**Battery tug and wing dolly for aircraft hangars**

**Who and why**
- Repair shops and final-assembly halls move small jets, and loose wings, between crowded bays. Tractors with towbars need too much room and a second man.
- We want a remote-controlled towbarless tug and a dolly for one wing. The tug tows both.

**Aircraft**
- Aircraft up to 35 t, on level floors and short slopes of 1%
- Nose wheel load up to 4,500 kg, lifted at least 70 mm
- Single or twin wheels, tyres 450 to 600 mm, up to 450 mm over a pair
- Gripped and lifted within 30 s

**Wing**
- 1,500 kg on two level lines 4.7 m apart, 1.40 to 1.55 m above the floor
- Each line runs from 0.5 m left to 1.0 m right of the towing line
- Dolly no wider than 3.8 m; coupled without tools

**Tug**
- At most 2.4 m long and wide, for lorry transport; at most 700 mm high anywhere, to pass under a nose
- At most 2,000 kg
- 4.5 km/h light, 2.5 km/h under steady pull
- Turns on the spot, and stands square to the dolly
- 48 V battery; 2 hours' work at a mean 2 kW
- Works in rain

**Safety**
- Operator up to 10 m away, with a stop in hand; one fault must not disable a stop
- Power loss: brakes on, load stays up, and can still be lowered and freed

**Business**
- 40 sets a year
- Selling price about €95,000 for tug and dolly
- Maker: a steel fabrication shop. No machine there takes a frame over 2 m. One-off tooling: €10,000 in all.

**Design reasoning**

**What the floor asks for**

With its tug, a 35 t aircraft comes to about 36.8 t. At 1.5% rolling resistance that is 5.4 kN steady, and 9.0 kN on a 1% slope. The nose wheel adds 44.1 kN. The loaded dolly, about 2.7 t, needs under 1 kN to roll, so the aircraft sizes the tug.

**Grip from a two-tonne tug**

A tractor that grips by its own weight needs 2.3 t on its driven wheels for 9.0 kN on a wet floor (grip 0.4). That breaks the mass limit. The nose wheel must supply the weight, so it has to stand close to the driven axle.

One steered drive wheel in the nose would be cheaper. It would carry about half the tug and 8% of the load, some 1,200 kg, and pull 4.7 kN. Two drive wheels beside the cradle win. Their speed difference steers the tug and spins it on the spot. Two casters hold up the nose.

Each motor gives 16 N m lasting. Through 35:1 at 90% that is 500 N m, and both 330 mm wheels pull 6.1 kN. The 825 N m peak gives 10 kN. At 3,000 rpm the tug runs 5.3 km/h, and at the rated 1,800 rpm 3.2 km/h. Even if the tug were ballasted to 2,000 kg and the casters carried nothing, each drive wheel would bear 3,250 kg of its 3,400.

Without ballast, a light wheel clamped far back would lift the casters at 11 kN of pull, little above the peak. Two steel slabs, 86 kg together, are therefore welded to the floor beside the casters, before the caster decks cover them. They lie 1.16 m ahead of the axle and add 0.98 kN m. With the aircraft's wheel axle 0.6 m up, that is worth 1.6 kN, so the casters stay down up to 12.6 kN.

The wheel's midplane lies 2 mm outside the outer of two taper roller bearings, so the axle hardly overhangs. The drive ends 6 mm from the bay wall. Drive length and bay width thus set the tug's width.

**Holding a wheel without a towbar**

Winching the wheel up a 15° ramp would pull 11 kN through the nose leg. Instead, two 45° slopes close under the tyre and form a V 500 mm wide. The front slope is a sliding wedge with 450 mm travel. The rear one is a gate that swings shut behind the wheel and is locked by a hook.

A 50 mm cylinder closes the wedge at a reduced 50 bar, with 9.8 kN. Once lifted, the load pushes back with 25 kN (44.1 × sin 54° × sin 45°), which check valves on the barrel hold. Two paddles press on the tyre with about 2 kN each. The gate cylinder's 300 N m gives 470 N at the gate's free end, enough for a part that only swings level. The bay widens by 120 mm a side at its mouth: on the left the open gate comes within 6 mm of that wall, and on the right the hook needs the room to swing open.

**Lifting inside an open mouth**

Nothing fixed may cross the bay behind the wheel. Vertical guides 300 mm tall would take 82 kN on their rollers from a 600 mm tyre. A platform hinged ahead of the cradle needs only two pins, and 9° lifts that tyre about 88 mm.

The load over the axle, with the platform, asks 32 kN m; with the wedge run right out, at most 36. Two 80 mm cylinders at 160 bar on a 265 mm lever give 42.6, or about 40 after friction. At that pressure each pivot carries 84 kN, which bends its 35 mm pin of 42CrMo4 to about 250 MPa.

For work beneath the raised platform, valves aren't enough. Two steel props, 120 mm high, are pushed in from the mouth under the ends of the arms, and the platform is lowered on to them. Their handles end level with the tug's tail, so no hand goes under the load. At worst 36 kN m rest on them 0.72 m behind the pivot, which is 50 kN. Even one prop alone would take that, with 31 MPa under the 20 mm arm.

**One cradle for aircraft and wing**

A separate tow hook would add a second coupling, and cost. The dolly's drawbar therefore ends in two drums that the cradle clamps like twin wheels. The drums would climb the slopes: 10 kN of pull lifts them with 10 kN on the 45° face and 4.3 kN from the drawbar's incline. A keel under the drums hooks below both slopes and holds them by its form.

A spherical bearing lets the drawbar swing, pitch and roll. With the tug square across, its side stays at least 160 mm from the dolly's casters and hooks.

**The dolly**

Square tubes of S355 form two end frames, joined by a spine on the left. Trestles carry two channels whose tops stand at 1,467 mm. Both load lines lie inside the casters' track. The front casters swivel and the rear ones are fixed, so the dolly tracks.

**Forty sets from a plate shop**

At this volume laser-cut S355 plate and sawn tube, welded, need no dies. Moulded lids would eat the tooling budget, so the lids are folded from 3 mm aluminium. The hub housings are sand-cast in ductile iron, which takes a pattern.

The chassis is too large for the shop's machines. Holes of 50 mm in the bay walls let a portable bar bore four pivot lugs in line. The rails are screwed on after plating, so they can be shimmed where welding has drawn the arms.

**Power, stops and lines**

Four 12 V, 200 Ah gel batteries hold 9.6 kWh. Lithium would save weight that the mass limit doesn't require, at a higher price. One 2 kW hydraulic unit serves all seven cylinders, which are bought, as are motors, reducers and casters.

A 15 m cable carries the handset's stop in two channels to the safety relay. Radio would need its own safe link. The relay cuts traction and valve supply, so spring brakes close and seated valves hold the load. A hand pump and buttons on the valves lower and free it.

Power cables run along the pods through bushed openings. Hoses loop to the platform ahead of its pivot. Two folding links carry those that follow the wedge.

**Assembly and service**

The chassis is welded from the floors up and painted. Each drive is built on the bench, goes in through the wheel arch, and comes out that way. The platform, complete with wedge, gate and hook, runs in from the mouth and is pinned. Hydraulics, electrics, batteries, cover and lids follow. Star knobs free the lids.

**Check against the brief**

- Pull: met, 6.1 kN steady and 10 kN peak against 5.4 and 9.0; rolling resistance is assumed.
- Wheel load: the lift gives 40 kN m against 36 at worst; the strength of the welded platform and gate is to be tested.
- Tyres and lift: met; about 88 mm at a 600 mm tyre, more at smaller ones. The V is 500 mm wide.
- Grip and lift: about 22 s by cylinder speeds; to be tested.
- Wing load and frame stiffness: to be tested. The one-sided spine lets the end frames twist; how far that takes the load lines out of level under 1,500 kg is to be worked out first.
- Support lines: met, 4.7 m apart, 1,467 mm high, from 520 mm left to 1,070 mm right.
- Dolly width: met, about 3.4 m with casters turned out. Coupling needs no tools.
- Tug size: met with the platform down; 2,120 mm long (2,350 with the gate open), 2,104 wide over the lamps, about 620 high with paddles raised. An empty platform lifted with its paddles up and the wedge run right out would reach about 702, over the limit, so the controller lifts it only with the paddles at 100 bar, which without a wheel they reach at the end of their downward stroke.
- Mass: estimated at 1,790 kg with its ballast; to be weighed.
- Speed: met, 5.3 and 3.2 km/h.
- Turning: met, on the spot and square to the dolly.
- Endurance: met on capacity, 4 kWh of 9.6.
- Rain: to be tested. Water enters by the lid windows and leaves by floor drains.
- Control distance and stops: met by cable length and two channels; fault behaviour to be tested.
- Power loss: the brakes hold 8.5 kN (20 N m × 35 at each wheel) against 3.6 on the slope. Holding and hand lowering are to be tested.
- Price and tooling: not costed. Before release, the set is to be costed against €95,000, and hub pattern and boring bar quoted against €10,000. Plate construction, gel batteries, bought cylinders and the shared cradle serve it.

Two weak spots stay open. Paddles must be changed over by hand for a single wheel, which the 22 s leave out; the buyer must say whether that will do. In towing, the raised platform rests on valves, with no mechanical latch; burst valves in the lift cylinders catch a failed hose, but not a leak below their 10 l/min. A latch must be added, unless the buyer agrees to go without. Two other needs are missed and must be cured.
- The drawbar has no swing stop, so beyond about 100° the tug meets the dolly. Stops far out on the dolly's front must catch the tug's side just past square, for one on the drawbar would prise the drums up; the load on the cradle, with the blow of a turning tug, is to be worked out.
- The nose leg's protection against oversteering relies on the controller's torque limit. A separate guard must trip the safety relay before the leg is overloaded; how it senses that is to be worked out.

To the buyer: the model that follows doesn't have these two changes yet. Swing stops, steering guard, costing and your answers on paddles and latch hold up its release.

design.py (build123d, millimetres) builds the pieces and their assembly, and ends with product, the parts list, where each made piece names the folder of its shop programs. Its other words: bodies: what moves as one, the first standing still; joins: how the copies of a body hold; joints: a tree, each at 0 in the pose drawn; stops: copies that meet at the end of a range; loops: pins that close a linkage; couples: gears, screws, belts and cables; rolls: how it runs on the floor; cables: drawn only; order: each copy with the way it comes from, and how far; show: about six seconds of the product at work; along: threaded on before the wire is fixed; beside: lies by the product; carries: the load of its use; yearly: how many are made in a year; spec: the ratings, loads, sizes and flows of such a product; drives: what moves each axis; tools: tool points with their payload; unit: two parts of one bought reducer or screw; tolerances: datums, sizes and fits that matter, by piece. Part 1 of 6:

FILE: design.py
"""Remote-controlled towbarless tug, 48 V, coupled to the wing dolly that it tows.

x runs across, y from the nose to the mouth of the bay, z up."""

from collections import namedtuple
from math import acos, atan2, cos, degrees, dist, pi, radians, sin, sqrt, tan

from build123d import *


SIDES = (1, -1)  # copy 1 is on the right, copy 2 on the left
EDGE_BREAK, MITRE_ROUND = 0.3, 0.2  # cut edges that a hand meets are chamfered on both faces; pieces under 300 long are tumbled instead

# ---------------------------------------------------------------- skin
LENGTH, HALF, CLEARANCE = 2120, 1040, 80
NOSE_HALF, CORNER_X, CORNER_Y, SHOULDER_Y = 475, 1000, 295, 650
PLAN = [(NOSE_HALF, 0), (CORNER_X, CORNER_Y), (HALF, SHOULDER_Y)]
LID_T, LID_R, LID_GAP, SEAM = 3, 6, 5, 0.7  # the gap takes up the scatter of the welded chassis
LID_TOP, LID_BROW, LID_EAVE, LID_HEM, LID_LIP = 490, 440, 385, 365, 462
LID_INNER, LID_MOUTH, LID_CREASE_X, LID_CREASE_Y, STEP_Y = 380, 500, 850, 400, 1725
EAVE_ANGLE = degrees(atan2(LID_TOP - LID_EAVE, HALF - LID_CREASE_X))
CHAMFER_ANGLE = degrees(atan2(CORNER_Y, CORNER_X - NOSE_HALF))
COVER_HALF, COVER_TOP, COVER_CREASE, COVER_END, COVER_HEM = LID_INNER - LID_GAP, 470, 100, 890, 372
COVER_SCREWS = [(s * 315, y) for y in (150, 495) for s in SIDES]
KNOBS, KNOB_HOLE, KNOB_WASHER = [(700, 940), (680, 2070)], 10 + 2 * LID_GAP, (11, 34, 3)  # the lid floats as far under its washers, DIN 440 R
HANDLE_X, HANDLE_YS, HANDLE_PITCH = 720, (715, 1820), 132
REST_ALONG, REST_SIZE, REST_WALL, REST_PITCH, REST_SCREW_Z = (100, 500), 50, 8, 24, 415
WINDOW_Y, WINDOW_DOWN, WINDOW = 850, 110, (170, 140)
BUTTON_DOWN, SOCKET_DOWN, PANEL_HOLE = 85, 145, 22.3  # IEC 60947-5-1 panel hole
LAMP_Z, LAMP_ALONG, SIDE_LAMP_Y, LAMP_PITCH = 217, 312, 1845, 94
BUFFER_X, BUFFER_Y, BUFFER_Z, BUFFER_PITCH = 443, 1757, 475, 80

# ---------------------------------------------------------------- chassis
SKIN, WALL, THICK, BEND_R = 10, 12, 20, 25
RIM, FLOOR = 378, CLEARANCE + SKIN
SET_IN = LID_T + LID_GAP
INSIDE, TAIL = HALF - SET_IN - SKIN, LENGTH - SET_IN - SKIN
BAY, MOUTH = 388, 508
POD, UNDER_LID = BAY + WALL, LID_TOP - LID_T
WALL_TOP = UNDER_LID - 3
# The axle lies in line with the cradle. The wedge stalls on a wheel of 4,500 kg, which is lifted ahead of the axle: the casters stay down up to 27 kN
# of pull or braking. Only a wheel under 2,000 kg is squeezed back into the narrowest gap, and then the ballast keeps them down up to 12.6 kN.
AXLE_Y, TRACK, TYRE_D, TYRE_W = 1578, 1720, 330, 160
DRIVE_HALF, DRIVE_X, RATIO = 188, 735, 35
GUARD_Z, WHEEL_BOX_X, WHEEL_BOX_END = TYRE_D + 20, DRIVE_X - THICK, AXLE_Y + DRIVE_HALF
SPIGOT, FLANGE_D, FLANGE_CIRCLE, WHEEL_CIRCLE, REDUCER_CIRCLE, MOTOR_CIRCLE, BRAKE_CIRCLE = 190, 260, 230, 140, 170, 165, 112
CUP_D, CONE_D, BEARING_W, BEARING_ZS = 95, 60, 23, (15, 100)  # taper roller bearings 32012, packed with grease
CUP_PRESS, CONE_PRESS, CONE_PLAY, SHANK_PLAY = 0.04, 0.03, 0.03, 0.04  # the outer cone is pressed on, the inner one slides
CUP_W, CONE_W, CUP_WAY, WAIST = 17.5, 23, 96, (59, 44, 94)  # housing and axle are relieved, so that a ring is tight on its own seat alone
SPACER_D, SPACER_BORE, CONE_SHIM = 67, CONE_D + 0.2, 0.5  # inside their cages the nut clamps both cones on spacer and shim, which is chosen for 0.03 to 0.08 of end play
SPACER_Z, SPACER_L = BEARING_ZS[0] + CONE_W + CONE_SHIM, BEARING_ZS[1] - BEARING_ZS[0] + BEARING_W - 2 * CONE_W - CONE_SHIM
HUB_END, AXLE_FACE, SHANK_D, SHANK_END, SEAL_D, LAND_D, PILOT_D = 135, 160, 50, -86, 100, 75, 99.9
KEY_W, KEY_H, KEY_L, KEY_DEPTH, KEY_Z = 14, 9, 80, 5.5, -43  # two keys DIN 6885 A; the peak of 825 N m presses their flanks with 95 MPa
NUT_D, NUT_PITCH, NUT_RELIEF, REDUCER_TAP = 55, 2, (52, BEARING_ZS[0] - 3, BEARING_ZS[0] + 1), (10, 8.5, 21, 27)  # locknut KM11
REDUCER_END, MOTOR_END, BRAKE_END, MOTOR_D, ROTOR_D = -125, -275, -313, 164, 105
CASTER_X, CASTER_Y, CASTER_TOP, CASTER_D, TRAIL, CASTER_HOLES = 600, 330, 255, 200, 50, (140, 105)
CASTER_DECK_T, CASTER_DECK_END = 15, 580
BALLAST_T, BALLAST = 100, [(795, 215), (970, 315), (995, 560), (795, 560)]  # outside the caster's sweep, and under the lamps' leads
BAR, BAR_WALL, LUG_T, LUG_REACH, LUG_R = 100, 8, 15, 100, 42
DECK_Z, DECK_T, DECK_FROM, DECK_TO, ANGLE, ANGLE_WALL = 297, 8, 120, 660, 40, 6
DECK_SCREWS = [(s * 368, y) for y in (200, 580) for s in SIDES]
BATTERY, BATTERY_XS, BATTERY_Y = (240, 522, 220), (550, 850), 901
CLAMP_T, CLAMP_W, CUSHION, BATTERY_PAD, FRAME_RIM, LINER = 6, 40, 3, 12, 22, 6  # liner and pad take a case that is 2 off either way
CLAMP_Z, POCKET = FLOOR + BATTERY[2] + BATTERY_PAD * 2 / 3, [size + 2 * LINER for size in BATTERY[:2]]
BRACKET_T, BRACKET_W, BRACKET_SCREW_Z, BRACKET_PITCH, BRACKET_DEEP = 6, 150, 342, 100, LID_T + 4
WAY_D, WAYS = 70, [(250, 370), (625, 410)]  # cable ways in the bay walls, y and z
BORING_WAY = 50  # lets the line-boring bar through to the pivot lugs
DUCT, DUCT_X, DUCT_Z, LAMP_WAY, LAMP_WAY_D = (90, 70, 25), 570, 410, (850, 330), 50
DRAIN_D, DRAIN_AT = 20, (700, 1280)  # rain that comes in by a lid's window leaves the battery bay here

# ---------------------------------------------------------------- platform
PIN, BOSS_D, BOSS_BORE, BOSS_L, POST_L, BUSH_FLANGE, END_PLAY = 35, 64, 42, 54, 142, 3, 1
GUIDE_BOSS_L = 60  # the right pivot alone locates the platform across; the other eyes have 4 a side in their forks
PIN_PLAY, PIN_OUT, KEEPER_T, KEEPER_EDGE, KEEPER_HOLES = 0.05, 14, 6, 11.5, [(24, -22), (24, 22)]  # DIN 15058 keeper
FORK_GAP, SILL_GAP, THRUST_T = GUIDE_BOSS_L + 2 * (BUSH_FLANGE + END_PLAY), 26, 2.5
PIVOT_GRIP, GATE_GRIP, HOOK_GRIP = FORK_GAP + 2 * LUG_T, POST_L + 2 * (BUSH_FLANGE + END_PLAY + THICK), SILL_GAP + 2 * THICK
SMALL_PIN, SMALL_BUSH, SMALL_GAP, EAR_T = 16, 18, THICK + 3, 10
SMALL_GRIP = SMALL_GAP + 2 * EAR_T
OPENING, ARM_T, ARM_SOLE, ARM_END = 570, 20, 20, 1645
SIDE_STOP_AT, SIDE_PLAY = (1440, 95), 3
ARM_IN = OPENING / 2
ARM_X, ARM_OUT = ARM_IN + ARM_T / 2, ARM_IN + ARM_T
PIVOT, EYE, ANCHOR_Y, LIFT_RANGE = (920, 405), (850, FLOOR + BAR / 2), 470, 9
TUBE_Y, TUBE_Z = 740, 290
NOSE_TOP, NOSE_SOLE = TUBE_Z + 55, TUBE_Z - 65  # the arms' noses stay 10 under the crossbar
RUNNER_W, RUNNER_H, RUNNER_L, RUNNER_Y, RUNNER_Z = 20, 30, 350, 1330, 240
STRIP_W, STRIP_L, STRIP_T, STRIP_SCREWS, STRIP_WEAR, SLIDE_PLAY = 20, 110, 8, (-30, 30), 1.5, 1.5  # the rated load presses the rear strips with 11 MPa
STRIP_X, STRIP_YS = ARM_IN - SLIDE_PLAY - STRIP_W / 2, [s * (RUNNER_L - STRIP_L) / 2 for s in SIDES]
RAIL_W, RAIL_H, RAIL_L, RAIL_SCREWS = 20, 25, 720, [24 + 96 * k for k in range(8)]
RAIL_OFFSET = RUNNER_H / 2 + STRIP_T + RAIL_H / 2
RAILS = [(880, RUNNER_Z - RAIL_OFFSET), (800, RUNNER_Z + RAIL_OFFSET + SLIDE_PLAY)]  # where the lower and the upper one begin
RAIL_HOLES = [(y + run, z) for y, z in RAILS for run in RAIL_SCREWS]
# The cradle is a V of two 45 degree slopes, 500 wide, that carries tyres of up to 650 from below. Its gap is measured at the wedge's knee.
GATE_Y, WEDGE_Y, WEDGE_GAPS = 1786, 1370, (320, 770)
DRUM_D, DRUM_WALL, DRUM_Z = 180, 10, 105
HITCH_Y = (GATE_Y + WEDGE_Y) / 2
RAMP_T, RAMP_R, RAMP_HALF, RAMP_TOE, WEDGE_TOP, GATE_TOP, GATE_BACK, GATE_LEAD_IN = 15, 35, 250, 31, 255, 205, 1870, 60
KNEE = DRUM_Z + GATE_Y - HITCH_Y - DRUM_D / 2 * sqrt(2)
BACK_KNEE, BACK_TOE = KNEE - RAMP_T * tan(radians(22.5)), 26
# The dolly's keel reaches under the toes of both slopes, in a notch of each; at the peak pull the drawbar lifts it with 14.3 kN
KEEL_T, KEEL_HALF, KEEL_SHOULDER, KEEL_TIP, KEEL_WEB_X, KEEL_WEB_HALF = THICK, 65, 85, (25, 135), 40, 55
KEEL_TOP, NOTCH_HALF = DRUM_Z - DRUM_D / 2 + KEEL_T, KEEL_HALF + 10
NOTCH_DEPTH = (KEEL_TOP - RAMP_TOE) * sqrt(2) + RAMP_T
WEDGE_AXIS_Z, WEDGE_LUG, WEDGE_SCREW, GUSSET_X = 190, 30, 33, 55
TRUNNION_D, TRUNNION_X, TRUNNION_BLOCK = 25, 48, (50, 90)
PADDLE_X, PADDLE, PADDLE_CRANK, PADDLE_FOOT_Z, PADDLE_RANGE = 125, (WEDGE_Y - 75, 310), 65, 46, 80
PAD_D, PAD_L, PAD_STUB, PAD_SEAT, PADDLE_HUB_D, PADDLE_HUB_L = 40, 135, 16, 20, 30, 60
PADDLE_GAP = PADDLE_HUB_L + 3
PADDLE_GRIP = PADDLE_GAP + 2 * EAR_T
HINGE, GATE_Z, GATE_RANGE, GATE_CRANK, GATE_CRANK_AT = (-320, 1688), 131, 90, 45, 152  # the open gate leaves a lane of 520 in the middle of the bay
SADDLE_ZS, GATE_RIB_XS = (66, 158), (-150, -50, 50, 150)
GATE_WASHERS = 6  # they make room for the cylinder's fork; one that is moved under the post lowers the tongue
GATE_POST_L = POST_L - GATE_WASHERS * THRUST_T
BEAM_W, BEAM_H, BEAM_WALL, BEAM_FROM, BEAM_TO = 60, 120, 8, -RAMP_HALF, RAMP_HALF - 2 * THICK
BEAM_Y, BEAM_Z = GATE_BACK - BEAM_W / 2, GATE_Z - END_PLAY
HOOK, HOOK_Z, HOOK_RANGE, HOOK_JAW, CRANK = (ARM_X, 1752), 140, 45, 94, 62
TONGUE_Z, TONGUE_BEVEL, TONGUE_BEVEL_ANGLE = HOOK_Z - SILL_GAP / 2 + END_PLAY, 4, 25
RAM_X, GATE_RAM_Y, HOOK_RAM_Y = 348, 1336, 1530
HOOK_HUB, SILL_REACH, SILL_NOTCH = 34, 110, -39
SILL_SWITCHES = [(-16, 52), (50, 150)]  # over the tongue's front edge, and over the hook's flag, where the tongue never comes
# For twin wheels and for a single one. They look out of the wedge's slope and see 120 far: a drum is 35 away, the paddles 130 or more
WHEEL_SWITCHES, SWITCH_SUNK, WEB_WAY, WEB_WAY_D = [(PADDLE_X, 90), (-38, 90)], 3, (0, 60), 25
LIFT_MARGIN = 0.5  # an edge of the arm's nose reaches each lift switch so many degrees before the end
LIFT_SWITCHES = [(y, PIVOT[1] - (PIVOT[1] - edge) / cos(radians(angle)) - (PIVOT[0] - y) * tan(radians(angle)))
                 for y, edge, angle in ((694, NOSE_TOP, LIFT_MARGIN), (725, NOSE_SOLE, LIFT_RANGE - LIFT_MARGIN))]
HOSE_CLAMPS, HOSE_CLAMP_H, HOSE_PITCH = [(1050, RUNNER_Z), (1200, RUNNER_Z)], 27, 20
# Two links fold between platform and wedge, and carry the wedge's hoses and cable
LINK_L, LINK_W, LINK_T, LINK_Z, LINK_PIN, LINK_STEP, LINK_FROM, LINK_TO = 310, 26, 8, 110, 8, 10, (-175, 725), (-175, 1190)
LINK_ELBOW = (LINK_FROM[0] + sqrt(LINK_L ** 2 - dist(LINK_FROM, LINK_TO) ** 2 / 4), (LINK_FROM[1] + LINK_TO[1]) / 2)

# ---------------------------------------------------------------- hydraulics and electrics
PUMP_Y, PUMP_FEET, MOUNT_H = 140, [(s * 85, t * 85) for t in SIDES for s in SIDES], 20
MANIFOLD, MANIFOLD_AT, STATIONS = (80, 280, 80), (-185, 470), (-100, -50, 0, 50, 100)
MANIFOLD_SCREWS = [(s * 30, t * 131) for t in SIDES for s in SIDES]
VALVE_SCREWS, WORK_PORT, FEED_PORT = [(-21.5, -15.5), (-21.5, 15.5), (19, -16.25), (19, 16.25)], 8.75, 10.4  # ISO 4401-03
G14, G14_PITCH, G14_CORE, PORT_DEPTH, PORT_Z, GALLERY_Z, FEED_SLANT = 13.16, 1.337, 11.8, 13, 56, 18, 12  # ISO 228 G1/4
GALLERY_X = (MANIFOLD[2] - GALLERY_Z) * tan(radians(FEED_SLANT))
# Two valves in line bodies: the lift's counterbalance valve hangs under the deck, the wedge's reducing valve stands on it
BALANCE, BALANCE_AT, BALANCE_PORT_X, BALANCE_SCREWS = (110, 60, 32), (MANIFOLD_AT[0], 400), 25, [(s * 47, 0) for s in SIDES]
REDUCING, REDUCING_AT, REDUCING_PORT_ZS, REDUCING_SCREWS, GAUGE_PORT = (40, 90, 72), (-338, 330), (PORT_Z, 18), [(0, s * 37) for s in SIDES], (0, -17)
STUB, WEDGE_PRESSURE = 12, 50
ACCUMULATOR_AT, ACCUMULATOR_D, STRAP_PITCH = (-15, 470), 90, 116
ACCUMULATOR_Z = ACCUMULATOR_D / 2 + 0.8 * CUSHION  # its band presses it into a rubber pad
BOX, BOX_AT, BOX_WALL, BOX_BOSS, BOX_PLATE_T = (220, 340, 90), (170, 480), 3, 8, 5
BOX_SCREWS, PLATE_SCREWS = ([(s * x, t * 135) for t in SIDES for s in SIDES] for x in (122, 75))  # in lugs outside the sealed room, and in blind bosses inside
BOX_LID_SCREWS = [(s * 101, t * 161) for t in SIDES for s in SIDES]
GLAND_XS, SIDE_GLAND_Y, GLAND_Z = (-80, -48, -16, 16, 48, 80), -108, 60  # those in the front wall take four cables each, the small one in the side a single one
BOARD, BOARD_T, BOARD_Y, STANDOFF = (160, 110), 1.6, 68, 10
BOARD_HOLES = [(s * 75, t * 50) for t in SIDES for s in SIDES]
PLUG_ROWS = {  # the board's plugs, along its front and its rear edge
    -46: ["paddle pressure", "wedge pressure", "switch 1", "switch 2", "switch 3", "switch 4", "switch 5", "charger", "safety relay"],
    46: ["valve 1", "valve 2", "valve 3", "valve 4", "valve 5", "pump", "left lamps", "right lamps", "supply"],
}
PLUGS = {**{name: (14 * k - 63, y) for y, row in PLUG_ROWS.items() for k, name in enumerate(row)},
         "left inverter": (70, -30), "right inverter": (70, -13), "tether": (70, 4), "shunt": (-70, -25), "enable": (-70, 0)}
PLUG_H = 7
Unit = namedtuple("Unit", "x y w l h")  # its place on the plate and its case; an ear stands out at each end of w
CONVERTER, SAFETY_RELAY = Unit(0, -25, 120, 55, 28), Unit(25, -92, 100, 45, 28)
CONTACTOR, FUSE, SHUNT, DISCONNECT = Unit(-68, -25, 70, 60, 80), Unit(65, -28, 85, 40, 40), Unit(-68, 38, 70, 25, 20), Unit(65, 32, 80, 55, 32)
CHARGER_FUSE, CONTROL_FUSE, EARTH_AT = Unit(840, 485, 60, 22, 22), Unit(840, 440, 60, 22, 22), (800, 545)  # on the caster decks
PUMP_FUSE, PRECHARGE = Unit(600, 330, 70, 30, 30), Unit(735, 330, 50, 20, 16)
BUSBAR, BUSBAR_STUDS = Unit(0, 0, 170, 30, 22), [28 * k - 70 for k in range(6)]  # each lug has a stud of its own
BUSBAR_PLACES = [(600, 385, 0), (435, 470, 90)]  # plus and minus: x, y and the angle
DECK_UNITS = (CHARGER_FUSE, CONTROL_FUSE, PUMP_FUSE, PRECHARGE)
PANEL, PANEL_T, PANEL_AT = (310, 130), 12, (620, 485)
PANEL_SCREWS = [(s * 143, t * 53) for t in SIDES for s in SIDES]
INVERTER_AT, INVERTER_STUDS, INVERTER_SCREWS = (770, 1915), (-56, -28, 0, 28, 56), [(s * 83, t * 63) for t in SIDES for s in SIDES]

# ---------------------------------------------------------------- wing dolly: u across from the drawbar, v back from its front face
DOLLY_YAW, DOLLY_AWAY = -9, 1395
DOLLY_LEFT, DOLLY_RIGHT, DOLLY_TOP, DOLLY_LOW, END_DEPTH = -1535, 1695, 635, 278, 620
DOLLY_SPAN = 5200  # from end frame to end frame; the rear one lies further back under the wing
BEAM, STRUT, TUBE_WALL, TIE_WALL, BRACE_WALL = 120, 100, 4, 6, 8
BRACE_RUN = END_DEPTH - 2 * BEAM
SPINE_US, RUNG_VS, LOW_HALF, HANGER_US, TRESTLE_US = (-1215, -740), (2250, 3750), 970, (-880, -245, 245, 880), (-235, 975)
TRESTLE_TOP, GUSSET, SUPPORT, SUPPORT_FROM, SUPPORT_TO, RIB_US = 1275, 470, (180, 90, 8), -520, 1070, (-400, -60, 230, 520, 810)
DOLLY_CASTER_US, DOLLY_CASTER_V, DOLLY_WHEEL, DOLLY_TRAIL, DOLLY_PLATE, DOLLY_BOLTS = (-1310, 1480), 110, 400, 90, 260, 226
PINTLE_Z, PINTLE_HOLES = 395, [(s * 43, t * 35) for t in SIDES for s in SIDES]
DRAWBAR, DRAWBAR_WALL, DRAWBAR_Z, HEAD_V, HOOD_HALF, HOOD_T = 140, 8, 760, 140, 190, 4
HOOD, HOOD_EAR, HOOD_NOTCH = [(0, 915), (200, 1075), (480, 1120)], 60, 250
HOOD_R, DRUM_IN, DRUM_W, YOKE = 450, 115, 72, (290, 130, 50)
# The drawbar swivels, pitches and rolls in a spherical plain bearing, ISO 12240-1 GEH 40, and so puts no moment on the cradle
KINGPIN, RACE_D, RACE_W, BALL_D, BALL_W, RACE_PRESS = 40, 68, 25, 60, 40, 0.02
CIRCLIP_T, CIRCLIP_GROOVE = 2.5, (71, 2.65)  # DIN 472 68
FOOT_D, KINGPIN_NECK, KINGPIN_PLAY = 190, 46, 0.04
KINGPIN_SWING, KINGPIN_PITCH, KINGPIN_ROLL = 100, 15, 5  # it has no stop: the tug turns until its tail is at the dolly


def polar(centre, radius, angle):
    return (centre[0] + radius * cos(radians(angle)), centre[1] + radius * sin(radians(angle)))


def circle_of(d, count, first=0):
    return [polar((0, 0), d / 2, first + 360 * k / count) for k in range(count)]


def corners_of(w, l):
    return [(s * w / 2, t * l / 2) for t in SIDES for s in SIDES]


def ears_of(unit):
    return [(unit.x + s * (unit.w / 2 + 6), unit.y) for s in SIDES]


DECK_EARS = [ear for unit in DECK_UNITS for ear in ears_of(unit)] + [polar((x, y), ear, angle) for x, y, angle in BUSBAR_PLACES for ear, _ in ears_of(BUSBAR)]

# Cylinders, at 160 bar: bore, outside, rod, pin, eye radius, eye width, fork cheek, fork throat, shortest and longest from pin to pin
Ram = namedtuple("Ram", "bore outside rod pin eye width cheek throat short long")
PRESSURE, RESERVE = 160, 3  # a pinned cylinder has stroke to spare at both ends, so that its link is stopped by the work and not by the piston


def lengths(foot, tip, stroke):
    return dist(foot, tip) - RESERVE, dist(foot, tip) - RESERVE + stroke


LIFT_FOOT = (ANCHOR_Y, EYE[1])
GATE_FOOT, GATE_TIP, GATE_TIP_OPEN = (-RAM_X, GATE_RAM_Y), polar(HINGE, GATE_CRANK, GATE_CRANK_AT), polar(HINGE, GATE_CRANK, GATE_CRANK_AT + GATE_RANGE)
HOOK_FOOT, HOOK_TIP, HOOK_TIP_OPEN = (RAM_X, HOOK_RAM_Y), polar(HOOK, CRANK, HOOK_RANGE / 2), polar(HOOK, CRANK, -HOOK_RANGE / 2)
PADDLE_TIP, PADDLE_TIP_UP = polar(PADDLE, PADDLE_CRANK, 180 - PADDLE_RANGE / 2), polar(PADDLE, PADDLE_CRANK, 180 + PADDLE_RANGE / 2)
PADDLE_FOOT = (PADDLE_TIP[0], PADDLE_FOOT_Z)
LIFT_RAM = Ram(80, 92, 45, PIN, 38, BOSS_L + 2 * BUSH_FLANGE, LUG_T, 66, dist(LIFT_FOOT, EYE), dist(LIFT_FOOT, EYE) + 45)  # but these bottom, as the platform's lower stop
GATE_RAM = Ram(40, 50, 20, SMALL_PIN, 16, THICK, EAR_T, 58, *lengths(GATE_FOOT, GATE_TIP_OPEN, 70))
HOOK_RAM = Ram(32, 42, 16, SMALL_PIN, 16, THICK, EAR_T, 42, *lengths(HOOK_FOOT, HOOK_TIP_OPEN, 55))
PADDLE_RAM = Ram(32, 42, 16, SMALL_PIN, 16, PADDLE_HUB_L, EAR_T, 42, *lengths(PADDLE_FOOT, PADDLE_TIP_UP, 90))
WEDGE_RANGE = [GATE_Y - WEDGE_Y - gap for gap in WEDGE_GAPS[::-1]]
WEDGE_MOUNT_Y, WEDGE_PIN_Y, WEDGE_FLOOR = TUBE_Y + BAR / 2 - 2 * BAR_WALL, WEDGE_Y - RAMP_T - WEDGE_LUG, -390
TRUNNION_Y = WEDGE_MOUNT_Y + TRUNNION_BLOCK[0] / 2
WEDGE_RAM = Ram(50, 60, 28, SMALL_PIN, 16, THICK, EAR_T, 30, *(WEDGE_PIN_Y - TRUNNION_Y + move for move in WEDGE_RANGE))

# ================================================================ features
UP = (Align.CENTER, Align.CENTER, Align.MIN)


def seat(origin, z=(0, 0, 1), x=None):
    return Location(Plane(origin, x_dir=x, z_dir=z))


def outline(corners):
    """A sketch through corners (x, y) or (x, y, radius)."""
    with BuildSketch() as sketch:
        Polygon(*[c[:2] for c in corners], align=None)
        for x, y, radius in (c for c in corners if len(c) == 3):
            fillet(sketch.vertices().sort_by_distance((x, y, 0))[0], radius)
    return sketch.sketch


def oblong(w, l, radius=0):
    with BuildSketch() as sketch:
        RectangleRounded(w, l, radius) if radius else Rectangle(w, l)
    return sketch.sketch


def lever(*spots):
    """A sketch drawn taut, anticlockwise, round eyes (x, y, radius) and through corners (x, y)."""
    spots = [(*s, 0)[:3] for s in spots]
    flanks = []
    for a, b in zip(spots, spots[1:] + spots[:1]):
        out = degrees(atan2(b[1] - a[1], b[0] - a[0]) - acos((a[2] - b[2]) / dist(a[:2], b[:2])))
        flanks.append((polar(a, a[2], out), polar(b, b[2], out), out))
    with BuildSketch() as sketch:
        with BuildLine():
            for spot, (_, came, before), (start, end, after) in zip(spots, flanks[-1:] + flanks, flanks):
                if spot[2]:
                    ThreePointArc(came, polar(spot, spot[2], before + (after - before) % 360 / 2), start)
                Line(start, end)
        make_face()
    return sketch.sketch


def inset(line, by, closed=False):
    """The line moved to its left, by one distance or by one for each stretch."""
    stretches = list(zip(line, line[1:] + line[:closed]))
    by = by if isinstance(by, list) else [by] * len(stretches)
    lefts = [((a[1] - b[1]) / dist(a, b), (b[0] - a[0]) / dist(a, b)) for a, b in stretches]
    moved = []
    for k, (x, y) in enumerate(line):
        i, j = (k - 1 if k or closed else 0), min(k, len(stretches) - 1)
        (a, b), (c, d) = lefts[i], lefts[j]
        cross = a * d - b * c
        moved.append((x + (by[i] * d - by[j] * b) / cross, y + (by[j] * a - by[i] * c) / cross) if i != j else (x + a * by[i], y + b * by[i]))
    return moved


def bent(line, t, radius):
    """The section of sheet t thick that lies left of the line, with this inside radius at each bend."""
    back = inset(line, t)
    turns = [(b[0] - a[0]) * (c[1] - b[1]) > (b[1] - a[1]) * (c[0] - b[0]) for a, b, c in zip(line, line[1:], line[2:])]
    face = [line[0], *((*p, radius + t * left) for p, left in zip(line[1:], turns)), line[-1]]
    rear = [back[0], *((*p, radius + t * (not left)) for p, left in zip(back[1:], turns)), back[-1]]
    return outline(face + rear[::-1])


def break_edges(p, t, size):
    """Chamfers the cut edges of sheet t thick on both its faces; a size of 0 leaves the piece as it is cut."""
    normals = {}
    for face in p.faces():
        for edge in face.edges():
            normals.setdefault(edge, []).append(face.normal_at(edge @ 0.5))
    square = [edge for edge, (a, *others) in normals.items() if any(a.get_angle(b) > 45 for b in others)]
    if size:
        chamfer([edge for edge in square if abs(edge.length - t) > 0.01], size)


def break_ends(p, size):
    """Chamfers the square ends of a bar or tube along z, and rounds the feather edge of a mitre."""
    if size:
        for mitre in [face for face in p.faces().filter_by(GeomType.PLANE) if 0.5 < abs(face.normal_at().Z) < 0.99]:
            fillet(mitre.edges(), MITRE_ROUND)
        chamfer([edge for end in p.faces().filter_by(Axis.Z) for edge in end.edges()], size)


def break_holes(p, size):
    """Chamfers both mouths of each hole and window that is there so far."""
    if size:
        chamfer([edge for face in p.faces() for hole in face.inner_wires() for edge in hole.edges()], size)


def fold(panels, t, radius, edge):
    """Folded sheet from its outer facets, each anticlockwise from outside. Each facet after the first is bent along its first edge; other shared edges are seams.
    What isn't bent is cut, and is chamfered by edge."""
    edges = [[(Vector(a), Vector(b)) for a, b in zip(p, p[1:] + p[:1])] for p in panels]
    normals = [sum((a.cross(b) for a, b in rim), Vector()).normalized() for rim in edges]
    mates = {(i, k): (j, m) for i, rim in enumerate(edges) for k, (a, b) in enumerate(rim) for j, other in enumerate(edges) for m, (c, d) in enumerate(other)
             if i != j and (a == d or b == c) and (b - a).normalized() == (c - d).normalized()}
    turn = lambda i, j: normals[i].get_angle(normals[j])
    ridge = lambda i, k, j: normals[i].cross(normals[j]).dot(edges[i][k][1] - edges[i][k][0]) > 0
    trimmed, sheet = [], []
    for i, rim in enumerate(edges):
        plane, setbacks = Plane(rim[0][0], z_dir=normals[i]), [0] * len(rim)
        for k, (j, m) in ((k, mates[i, k]) for k in range(len(rim)) if (i, k) in mates):
            half = tan(radians(turn(i, j) / 2))
            setbacks[k] = (radius + t * ridge(i, k, j)) * half if (i and not k) or (j and not m) else t * half + SEAM
        flat = inset([tuple(plane.to_local_coords(a))[:2] for a, _ in rim], setbacks, closed=True)
        trimmed.append([plane.from_local_coords((x, y, 0)) for x, y in flat])
        facet = extrude(Face(Wire.make_polygon(trimmed[i])), t, dir=-normals[i], mode=Mode.PRIVATE).solid()
        sheet.append(facet.chamfer(edge, None, facet.edges()) if edge else facet)
    for i in range(1, len(panels)):
        (j, m), (a, b) = mates[i, 0], trimmed[i][:2]
        way = (b - a).normalized()
        start = max(0, (trimmed[j][(m + 1) % len(trimmed[j])] - a).dot(way)) + t
        end = min((b - a).length, (trimmed[j][m] - a).dot(way)) - t
        a, b, down = a + way * start, a + way * end, -normals[i]
        centre = a + down * (radius + t if ridge(i, 0, j) else -radius)
        rim = [(edge, 0), (0, edge), (0, t - edge), (edge, t)] if edge else [(0, 0), (0, t)]
        corners = [b - way * run + down * deep for run, deep in rim] + [a + way * run + down * deep for run, deep in rim[::-1]]
        section, axis = Face(Wire.make_polygon(corners[-1:] + corners[:-1])), Axis(centre, normals[i].cross(normals[j]))
        sheet.append(revolve(section, axis, turn(i, j), mode=Mode.PRIVATE))
        if edge:  # the bend runs on into both facets, whose faces stay whole there
            sheet.append(extrude(section, 2 * edge, dir=normals[i].cross(way), mode=Mode.PRIVATE))
            sheet.append(extrude(section.rotate(axis, turn(i, j)), 2 * edge, dir=way.cross(normals[j]), mode=Mode.PRIVATE))
    add(sheet)


def rod(d, start, end, points=((0, 0),), on=Location(), mode=Mode.ADD):
    """A round of diameter d from z = start to end at each point of a seat."""
    with Locations(*[on * Pos(x, y, min(start, end)) for x, y in points]):
        Cylinder(d / 2, abs(end - start), align=UP, mode=mode)


def bore(d, points=((0, 0),), start=-1, end=100, on=Location()):
    rod(d, start, end, points, on, Mode.SUBTRACT)


def blind(d, core, thread, depth, points=((0, 0),), on=Location(), point=0.3):
    """A tapped hole that runs down from a seat: the thread at its major diameter, the core below it, and the drill's point."""
    for x, y in points:
        place = on * Pos(x, y, 0)
        section = outline([(0, 1), (d / 2, 1), (d / 2, -thread), (core / 2, -thread), (core / 2, -depth), (0, -depth - point * core)])
        revolve(place * Rot(90, 0, 0) * section, Axis.Z.located(place), mode=Mode.SUBTRACT)


def block(w, l, start, end, points=((0, 0),), radius=0, on=Location(), mode=Mode.ADD):
    for x, y in points:
        extrude(on * Pos(x, y, min(start, end)) * oblong(w, l, radius), abs(end - start), mode=mode)


def hexagon(flats, start, end, mode=Mode.ADD):
    extrude(Pos(0, 0, start) * outline(circle_of(flats / cos(pi / 6), 6)), end - start, mode=mode)


def turned(profile):
    """A round piece about z from its half section (radius, z)."""
    revolve(Plane.XZ * outline(profile), Axis.Z)


def box_tube(w, h, wall, length, mitres=(0, 0), vent=True):
    """Hollow section along z from 0, w along x. A mitre leans its cut by tan(angle) times x. The vent lets the air out in welding."""
    block(w, h, -w, length + w, radius=2 * wall)
    block(w - 2 * wall, h - 2 * wall, -w, length + w, radius=wall, mode=Mode.SUBTRACT)
    for z, mitre, keep in zip((0, length), mitres, (Keep.TOP, Keep.BOTTOM)):
        split(bisect_by=Plane((0, 0, z), z_dir=(-tan(radians(mitre)), 0, 1)), keep=keep)
    if vent:
        bore(6, start=h / 2 - wall - 1, end=h, on=seat((0, 0, length / 2), (0, -1, 0)))


def angle_bar(size, wall, length):
    extrude(outline([(0, 0), (size, 0), (size, wall), (wall, wall), (wall, size), (0, size)]), length)


def along(x):
    """The seat of a plate that is drawn in y and z, and is thick from x on."""
    return seat((x, 0, 0), (1, 0, 0), (0, 1, 0))


def paired(x, t):
    return [along(x), along(-x - t)]


def across(y, t):
    """The right and the left seat of a plate that is drawn in x and z."""
    return [seat((0, y + t, 0), (0, -1, 0), (1, 0, 0)), seat((0, y, 0), (0, 1, 0), (-1, 0, 0))]


def level(z, t):
    """The right and the left seat of a plate that is drawn in x and y; the left one is turned over."""
    return [Pos(0, 0, z), seat((0, 0, z + t), (0, 0, -1), (-1, 0, 0))]


def on_chamfer(side, run, z, deep=0):
    """A seat on the nose chamfer that looks outward, x along it and y up."""
    x, y = polar(polar((NOSE_HALF, 0), run, CHAMFER_ANGLE), deep, CHAMFER_ANGLE + 90)
    c, s = polar((0, 0), 1, CHAMFER_ANGLE)
    return seat((side * x, y, z), (side * s, -c, 0), (c, side * s, 0))


def on_eave(side, down, deep=0):
    """A seat on the lid's outer facet, in its window."""
    x, z = polar(polar((LID_CREASE_X, LID_TOP), down, -EAVE_ANGLE), deep, -EAVE_ANGLE - 90)
    return seat((side * x, WINDOW_Y, z), (side * sin(radians(EAVE_ANGLE)), 0, cos(radians(EAVE_ANGLE))), (0, 1, 0))


def on_slope(deep=0):
    """A seat in the middle of the centre cover's slope."""
    return seat((0, COVER_CREASE / 2, (LID_BROW + COVER_TOP) / 2), (0, LID_BROW - COVER_TOP, COVER_CREASE), (1, 0, 0)) * Pos(0, 0, -deep)


def nose_line(deep):
    """The right half of the nose in plan, so far inside the lids' edge."""
    return inset([(0, 0), *PLAN, (HALF, LENGTH)], deep)[1:4]


def lamp_holes(on):
    bore(5, [(s * LAMP_PITCH / 2, 0) for s in SIDES], -SKIN - 1, 1, on)
    bore(16, start=-SKIN - 1, end=1, on=on)


def spread(places, points, z=0):
    return [place * Pos(x, y, z) for place in places for x, y in points]


# ================================================================ skin
def make_nose_plate(edge=EDGE_BREAK):
    right = nose_line(SET_IN)
    with BuildPart() as p:
        extrude(Pos(0, 0, CLEARANCE) * bent([(-x, y) for x, y in right[::-1]] + right, SKIN, BEND_R), RIM - CLEARANCE)
        break_edges(p, SKIN, edge)
        for side in SIDES:
            lamp_holes(on_chamfer(side, LAMP_ALONG, LAMP_Z, SET_IN))
    return p.part


def make_side_plate(edge=EDGE_BREAK):
    right = nose_line(SET_IN)
    start, arch, crown = inset(right, SKIN)[-1][1], TYRE_D / 2 + 15, TYRE_D + 15
    with BuildPart() as p:
        extrude(outline([(start, CLEARANCE), (AXLE_Y - arch, CLEARANCE), (AXLE_Y - arch, crown, 120), (AXLE_Y + arch, crown, 120),  # wheel arch
                         (AXLE_Y + arch, CLEARANCE), (TAIL + SKIN, CLEARANCE), (TAIL + SKIN, RIM), (start, RIM)]), SKIN)
        break_edges(p, SKIN, edge)
        lamp_holes(Pos(SIDE_LAMP_Y, LAMP_Z, SKIN))
        bore(7, [(WINDOW_Y + s * BRACKET_PITCH / 2, BRACKET_SCREW_Z) for s in SIDES])
    return p.part


def gable(inner, sole):
    """The outline of a wall across a pod, just under the lid."""
    return outline([(inner, sole), (INSIDE, sole), (INSIDE, RIM), (LID_CREASE_X - 15, WALL_TOP), (inner, WALL_TOP)])


def make_tail_plate(edge=EDGE_BREAK):
    with BuildPart() as p:
        extrude(gable(MOUTH, CLEARANCE), SKIN)
        break_edges(p, SKIN, edge)
    return p.part


def make_mouth_wall(edge=EDGE_BREAK):
    with BuildPart() as p:
        extrude(outline([(STEP_Y, FLOOR), (TAIL, FLOOR), (TAIL, UNDER_LID), (STEP_Y, UNDER_LID)]), SKIN)
        break_edges(p, SKIN, edge)
    return p.part


def make_bay_wall(edge=EDGE_BREAK):
    front = SET_IN + SKIN
    with BuildPart() as p:
        extrude(outline([(front, FLOOR), (STEP_Y, FLOOR), (STEP_Y, UNDER_LID), (LID_CREASE_Y + 40, UNDER_LID), (front, LID_BROW - 6)]), WALL)
        bore(WAY_D, WAYS)
        bore(BORING_WAY, [PIVOT, LIFT_FOOT])
        break_edges(p, WALL, edge)
    return p.part


def lid(side, edge):
    """A lift-off lid, folded from one blank."""
    (nx, ny), (cx, cy), (sx, sy) = PLAN
    ridge, rear, step = (LID_CREASE_X, LID_CREASE_Y + (LID_CREASE_X - nx) * cy / (cx - nx), LID_TOP), LENGTH, STEP_Y
    t0, t1, t2, t3 = (LID_INNER, LID_CREASE_Y, LID_TOP), (nx, LID_CREASE_Y, LID_TOP), ridge, (LID_CREASE_X, rear, LID_TOP)
    t4, t5, t6 = (LID_MOUTH, rear, LID_TOP), (LID_MOUTH, step, LID_TOP), (LID_INNER, step, LID_TOP)
    e0, e1, e2, e3, e4 = (LID_INNER, 0, LID_BROW), (nx, ny, LID_BROW), (cx, cy, LID_BROW), (sx, sy, LID_EAVE), (sx, rear, LID_EAVE)
    h0, h1, h2, h3, h4, h5 = ((x, y, LID_HEM) for x, y, _ in (e0, e1, e2, e3, e4, t4))
    lip, relief = lambda corner, z=LID_LIP: (*corner[:2], z), (LID_MOUTH, step + 5, LID_TOP)
    facets = [[t0, t1, t2, t3, t4, t5, t6], [t1, t0, e0, e1], [t2, t1, e1, e2], [t3, t2, e3, e4], [e3, t2, e2]]
    skirts = [[e1, e0, h0, h1], [e2, e1, h1, h2], [e3, e2, h2, h3], [e4, e3, h3, h4], [t4, t3, e4, h4, h5],
              [relief, t4, lip(t4), lip(relief)], [t0, t6, lip(t6), lip(t0), lip(e0, LID_BROW - 28), e0]]
    with BuildPart() as p:
        fold([[(side * x, y, z) for x, y, z in (f if side > 0 else f[1::-1] + f[:1:-1])] for f in facets + skirts], LID_T, LID_R, edge)
        block(*WINDOW, -LID_T - 1, 1, radius=10, on=on_eave(side, WINDOW_DOWN), mode=Mode.SUBTRACT)
        bore(KNOB_HOLE, [(side * x, y) for x, y in KNOBS], UNDER_LID - 1, LID_TOP + 1)
        bore(6.6, [(side * HANDLE_X, y + s * HANDLE_PITCH / 2) for y in HANDLE_YS for s in SIDES], UNDER_LID - 1, LID_TOP + 1)
        for run in REST_ALONG:
            bore(5.5, [(s * REST_PITCH / 2, 0) for s in SIDES], -LID_T - 1, 1, on_chamfer(side, run, REST_SCREW_Z))
        break_holes(p, edge)
    return p.part


def make_right_lid(edge=EDGE_BREAK):
    return lid(1, edge)


def make_left_lid(edge=EDGE_BREAK):
    return lid(-1, edge)


def make_centre_cover(edge=EDGE_BREAK):
    with BuildPart() as p:
        extrude(along(-COVER_HALF) * bent([(COVER_END, COVER_TOP), (COVER_CREASE, COVER_TOP), (0, LID_BROW), (0, COVER_HEM)], LID_T, LID_R), 2 * COVER_HALF)
        break_edges(p, LID_T, edge)
        bore(7.5, COVER_SCREWS, COVER_TOP - LID_T - 1, COVER_TOP + 1)
        bore(PANEL_HOLE, start=-LID_T - 1, end=1, on=on_slope())
    return p.part


def make_lid_rest():
    with BuildPart() as p:
        angle_bar(REST_SIZE, REST_WALL, REST_SIZE)
        bore(5, [(REST_SCREW_Z - RIM, (REST_SIZE + s * REST_PITCH) / 2) for s in SIDES], on=along(0))
    return p.part


def make_button_bracket():
    top, foot = on_eave(1, 25, BRACKET_DEEP).position, BRACKET_SCREW_Z - 18
    knee = top.Z - (INSIDE - top.X) * tan(radians(EAVE_ANGLE))
    with BuildPart() as p:
        extrude(across(WINDOW_Y - BRACKET_W / 2, BRACKET_W)[0] * bent([(INSIDE, foot), (INSIDE, knee), (top.X, top.Z)], BRACKET_T, 8), BRACKET_W)
        for down in (BUTTON_DOWN, SOCKET_DOWN):
            bore(PANEL_HOLE, start=-BRACKET_T - 1, end=1, on=on_eave(1, down, BRACKET_DEEP))
        bore(6, [(WINDOW_Y + s * BRACKET_PITCH / 2, BRACKET_SCREW_Z) for s in SIDES], on=along(INSIDE - BRACKET_T))
    return p.part


def make_buffer_tab():
    with BuildPart() as p:
        extrude(outline([(BAY + 3, STEP_Y), (LID_MOUTH - LID_GAP, STEP_Y), (LID_MOUTH - LID_GAP, STEP_Y + 64, 10), (BAY + 3, STEP_Y + 64, 10)]), SKIN)
        bore(6, [(BUFFER_X + s * BUFFER_PITCH / 2, BUFFER_Y) for s in SIDES])
    return p.part


# ================================================================ chassis
def make_front_floor(edge=EDGE_BREAK):
    (a, b, c), aft = nose_line(SET_IN + SKIN), AXLE_Y - DRIVE_HALF
    with BuildPart() as p:
        extrude(outline([(0, a[1]), (*a, BEND_R), (*b, BEND_R), c, (INSIDE, aft), (BAY, aft), (BAY, 400, 60), (0, 400)]), SKIN)
        bore(350, [(CASTER_X, CASTER_Y)])
        bore(DRAIN_D, [DRAIN_AT])
        break_edges(p, SKIN, edge)
        bore(8, [(x, PUMP_Y + y) for x, y in PUMP_FEET if x > 0])
    return p.part


def make_rear_floor(edge=EDGE_BREAK):
    with BuildPart() as p:
        extrude(outline([(BAY, STEP_Y - WALL), (WHEEL_BOX_X, STEP_Y - WALL), (WHEEL_BOX_X, WHEEL_BOX_END), (INSIDE, WHEEL_BOX_END), (INSIDE, TAIL), (MOUTH, TAIL),
                         (MOUTH, STEP_Y), (BAY, STEP_Y)]), SKIN)
        break_edges(p, SKIN, edge)
        bore(6, [(INVERTER_AT[0] + x, INVERTER_AT[1] + y) for x, y in INVERTER_SCREWS])
    return p.part


def make_bulkhead():
    with BuildPart() as p:
        extrude(gable(POD, FLOOR), WALL)
        block(*DUCT[:2], -1, WALL + 1, [(DUCT_X, DUCT_Z)], DUCT[2], mode=Mode.SUBTRACT)
    return p.part


def make_step_wall():
    """It ties the bay wall and the mouth wall to the drive mount."""
    with BuildPart() as p:
        extrude(outline([(POD, FLOOR), (WHEEL_BOX_X, FLOOR), (WHEEL_BOX_X, WALL_TOP), (POD, WALL_TOP)]), WALL)
        block(*DUCT[:2], -1, WALL + 1, [(DUCT_X, DUCT_Z)], DUCT[2], mode=Mode.SUBTRACT)
    return p.part


def make_arch_wall():
    """It closes the wheel box behind the tyre."""
    with BuildPart() as p:
        extrude(gable(WHEEL_BOX_X, FLOOR), WALL)
    return p.part


CLIP_HOLES = [(s * 165, z) for z in (-30, 240) for s in SIDES]  # for cable ties


def make_drive_mount(edge=EDGE_BREAK):
    sole = FLOOR - TYRE_D / 2
    with BuildPart() as p:
        extrude(lever((-DRIVE_HALF, sole), (0, 0, FLANGE_D / 2 + 8), (DRIVE_HALF, sole), (DRIVE_HALF, 290), (-DRIVE_HALF, 290)), THICK)
        break_edges(p, THICK, edge)
        bore(SPIGOT)
        bore(6.6, CLIP_HOLES)
        bore(16, circle_of(FLANGE_CIRCLE, 8, 22.5))
    return p.part


def make_wheel_guard():
    """It closes the wheel box, and ties the drive mount to the side plate."""
    with BuildPart() as p:
        block(INSIDE - DRIVE_X, 2 * DRIVE_HALF, 0, SKIN)
    return p.part


def nose_x(y):
    """Where the nose plate's inner face lies, beside the casters."""
    _, (x0, y0), (x1, y1) = nose_line(SET_IN + SKIN)
    return x0 + (x1 - x0) * (y - y0) / (y1 - y0)


def make_caster_deck():
    a, b, _ = nose_line(SET_IN + SKIN)
    with BuildPart() as p:
        extrude(outline([(POD, a[1]), (*a, BEND_R), (*b, BEND_R), (nose_x(CASTER_DECK_END), CASTER_DECK_END), (POD, CASTER_DECK_END)]), CASTER_DECK_T)
        bore(12, [(CASTER_X + x, CASTER_Y + y) for x, y in corners_of(*CASTER_HOLES)])
        bore(6, [(PANEL_AT[0] + x, PANEL_AT[1] + y) for x, y in PANEL_SCREWS] + [EARTH_AT])
        bore(4, DECK_EARS)
        bore(LAMP_WAY_D, [LAMP_WAY])
    return p.part


def make_caster_web():
    outer = nose_x(CASTER_DECK_END - SKIN)
    with BuildPart() as p:
        extrude(outline([(POD, FLOOR), (outer, FLOOR), (outer, CASTER_TOP), (POD, CASTER_TOP)]), SKIN)
    return p.part


def make_ballast():
    """A flame-cut slab that keeps the casters down at peak pull."""
    with BuildPart() as p:
        extrude(outline(BALLAST), BALLAST_T)
    return p.part


def make_crossbar():
    with BuildPart() as p:
        box_tube(BAR, BAR, BAR_WALL, 2 * BAY)
    return p.part


def make_pivot_lug():
    with BuildPart() as p:
        extrude(lever((0, 0, LUG_R), (LUG_REACH + 10, -LUG_R - 4), (LUG_REACH + 10, LUG_R + 4)), LUG_T)
        block(BAR, BAR, -1, LUG_T + 1, [(LUG_REACH + BAR / 2, 0)], 2 * BAR_WALL, mode=Mode.SUBTRACT)  # its root follows the crossbar's corners
        bore(PIN)
        bore(8, KEEPER_HOLES)
    return p.part


def make_switch_bracket():
    """The switches are set in its slots."""
    (down, up), top, bar = LIFT_SWITCHES, PIVOT[1] - BAR / 2, PIVOT[0] - LUG_REACH - BAR / 2
    with BuildPart() as p:
        extrude(lever((*up, 24), (bar + 20, top), (bar - BAR / 2 + 5, top), (*down, 24)), SKIN)
        with BuildSketch(), Locations(*LIFT_SWITCHES):
            SlotOverall(26.5, 18.5, rotation=90)
        extrude(amount=SKIN, mode=Mode.SUBTRACT)
    return p.part


def make_deck_rail():
    with BuildPart() as p:
        angle_bar(ANGLE, ANGLE_WALL, DECK_TO - DECK_FROM)
        bore(6, [(BAY - x, y - DECK_FROM) for x, y in DECK_SCREWS if x > 0], on=along(0))
    return p.part

def make_deck():
    edge, notch = BAY - 3, 270
    with BuildPart() as p:
        extrude(outline([(-edge, DECK_FROM, 5), (-notch - 15, DECK_FROM, 5), (-notch - 15, notch, 20), (notch + 15, notch, 20), (notch + 15, DECK_FROM, 5),
                         (edge, DECK_FROM, 5), (edge, DECK_TO, 5), (-edge, DECK_TO, 5)]), DECK_T)
        bore(7.5, DECK_SCREWS + COVER_SCREWS)
        bore(8, [(MANIFOLD_AT[0] + x, MANIFOLD_AT[1] + y) for x, y in MANIFOLD_SCREWS])
        bore(6, [(ACCUMULATOR_AT[0] + s * STRAP_PITCH / 2, ACCUMULATOR_AT[1]) for s in SIDES] + [(BOX_AT[0] + x, BOX_AT[1] + y) for x, y in BOX_SCREWS])
        bore(6, [(at[0] + x, at[1] + y) for at, screws in ((BALANCE_AT, BALANCE_SCREWS), (REDUCING_AT, REDUCING_SCREWS)) for x, y in screws])
    return p.part


def make_battery_frame():
    pitch, (w, l, _) = BATTERY_XS[1] - BATTERY_XS[0], BATTERY
    with BuildPart() as p:
        block(pitch + w + 2 * FRAME_RIM, l + 2 * FRAME_RIM, 0, SKIN, radius=20)
        block(*POCKET, -1, SKIN + 1, [(s * pitch / 2, 0) for s in SIDES], 10 + LINER, mode=Mode.SUBTRACT)
        bore(PILLAR_SPIGOT[0] + 0.3, [(0, KNOBS[0][1] - BATTERY_Y)])
    return p.part


def make_battery_clamp():
    half = (BATTERY_XS[1] - BATTERY_XS[0] + BATTERY[0]) / 2 + CLAMP_T + 10
    with BuildPart() as p:
        extrude(Plane.XZ.offset(-CLAMP_W / 2) * bent([(half, -45), (half, CLAMP_T), (-half, CLAMP_T), (-half, -45)], CLAMP_T, 10), CLAMP_W)
        bore(13.5)
    return p.part


PILLAR_TAP, LID_POST_TAP, COVER_POST_TAP = (12, 10.2, 24, 30), (10, 8.5, 20, 26), (6, 5, 13, 17)  # thread, core, their depths
STUD_D, STUD_L, STUD_RELIEF, LID_POST_D, PILLAR_SPIGOT = 12, 26, (9.4, 3), 35, (20, 8)
PILLAR_L, LID_POST_L, COVER_POST_L = CLAMP_Z - FLOOR - SKIN, UNDER_LID - CLAMP_Z - CLAMP_T, COVER_TOP - LID_T - DECK_Z - DECK_T


def make_pillar():
    """Its spigot places it in the battery frame, and its shoulder stands it upright for welding."""
    r, deep = PILLAR_SPIGOT[0] / 2, PILLAR_SPIGOT[1]
    with BuildPart() as p:
        turned([(0, -deep), (r - 1, -deep), (r, 1 - deep), (r, 0), (15, 0), (15, PILLAR_L - 1), (14, PILLAR_L), (0, PILLAR_L)])
        blind(*PILLAR_TAP, on=Pos(0, 0, PILLAR_L))
    return p.part


def make_lid_post():
    """Its stud draws the battery clamp down; the cross hole takes a tommy bar."""
    r, (neck, width), post = STUD_D / 2, STUD_RELIEF, LID_POST_D / 2
    with BuildPart() as p:
        turned([(0, -STUD_L), (r - 1, -STUD_L), (r, 1 - STUD_L), (r, -width), (neck / 2, -width), (neck / 2, 0), (post, 0), (post, LID_POST_L - 0.5), (post - 0.5, LID_POST_L), (0, LID_POST_L)])
        blind(*LID_POST_TAP, on=Pos(0, 0, LID_POST_L))
        bore(6, start=-post - 1, end=post + 1, on=along(0) * Pos(0, LID_POST_L / 2, 0))
    return p.part


def make_cover_post():
    with BuildPart() as p:
        turned([(0, 0), (9.5, 0), (10, 0.5), (10, COVER_POST_L - 0.5), (9.5, COVER_POST_L), (0, COVER_POST_L)])
        for end in (Pos(0, 0, COVER_POST_L), Rot(180, 0, 0)):
            blind(*COVER_POST_TAP, on=end)
    return p.part


def make_knob_tab():
    reach = TAIL - KNOBS[1][1]
    with BuildPart() as p:
        extrude(lever((0, 0, 24), (35, reach), (-35, reach)), SKIN)
        bore(10)
    return p.part


# ================================================================ wheel hubs: z runs outward from the drive mount
def make_hub_housing():
    cup, (inner, outer), nose, relief = (CUP_D - CUP_PRESS) / 2, BEARING_ZS, 65, CUP_WAY / 2
    cup_face = inner + BEARING_W - CUP_W
    with BuildPart() as p:
        turned([(relief + 1, -THICK), (SPIGOT / 2 - 1, -THICK), (SPIGOT / 2 - 0.03, 1 - THICK), (SPIGOT / 2 - 0.03, 0), (FLANGE_D / 2 - 1, 0), (FLANGE_D / 2, 1),
                (FLANGE_D / 2, THICK - 1), (FLANGE_D / 2 - 1, THICK), (nose + 25, THICK), (nose, THICK + 25), (nose, HUB_END - 1), (nose - 1, HUB_END),
                (SEAL_D / 2 + 1, HUB_END), (SEAL_D / 2, HUB_END - 1), (SEAL_D / 2, outer + BEARING_W), (cup, outer + BEARING_W), (cup, outer), (cup - 4, outer),
                (cup - 4, inner + BEARING_W), (cup, inner + BEARING_W), (cup, cup_face), (relief, cup_face - 2), (relief, 1 - THICK)])
        bore(17.5, circle_of(FLANGE_CIRCLE, 8, 22.5))
        blind(*REDUCER_TAP, circle_of(REDUCER_CIRCLE, 8, 22.5), seat((0, 0, -THICK), (0, 0, -1), (1, 0, 0)))
    return p.part


def make_axle():
    journal, outer, shank, nut, (neck, start, end) = (CONE_D + CONE_PRESS) / 2, BEARING_ZS[1], (SHANK_D - SHANK_PLAY) / 2, NUT_D / 2, NUT_RELIEF
    sliding, (waist, waist_from, waist_to) = (CONE_D - CONE_PLAY) / 2, WAIST
    with BuildPart() as p:
        turned([(0, SHANK_END), (shank - 1, SHANK_END), (shank, SHANK_END + 1), (shank, 0), (nut - 1.5, 0), (nut, 1.5), (nut, start), (neck / 2, start), (neck / 2, end),
                (sliding - 1, end), (sliding, end + 1), (sliding, waist_from), (waist / 2, waist_from + 2), (waist / 2, waist_to - 2), (journal, waist_to),
                (journal, outer + BEARING_W), (LAND_D / 2 - 1, outer + BEARING_W), (LAND_D / 2, outer + BEARING_W + 1),
                (LAND_D / 2, AXLE_FACE - THICK), (87, AXLE_FACE - THICK), (88, AXLE_FACE - THICK + 1), (88, AXLE_FACE - 1), (87, AXLE_FACE),
                (PILOT_D / 2, AXLE_FACE), (PILOT_D / 2, AXLE_FACE + 9), (PILOT_D / 2 - 1, AXLE_FACE + 10), (0, AXLE_FACE + 10)])
        bore(14, circle_of(WHEEL_CIRCLE, 5), AXLE_FACE - THICK - 1, AXLE_FACE + 1)
        with BuildSketch(*[Plane((s * (SHANK_D / 2 - KEY_DEPTH), 0, KEY_Z), x_dir=(0, 0, 1), z_dir=(s, 0, 0)) for s in SIDES]):
            SlotOverall(KEY_L, KEY_W)
        extrude(amount=KEY_H, mode=Mode.SUBTRACT)
    return p.part


def make_bearing_spacer():
    return sleeve(SPACER_BORE, SPACER_D, SPACER_L, 0.5)


# ================================================================ pins and bushes
KEEPER_SLOT, KEEPER_FLOOR = KEEPER_T + 0.5, KEEPER_EDGE - 0.3
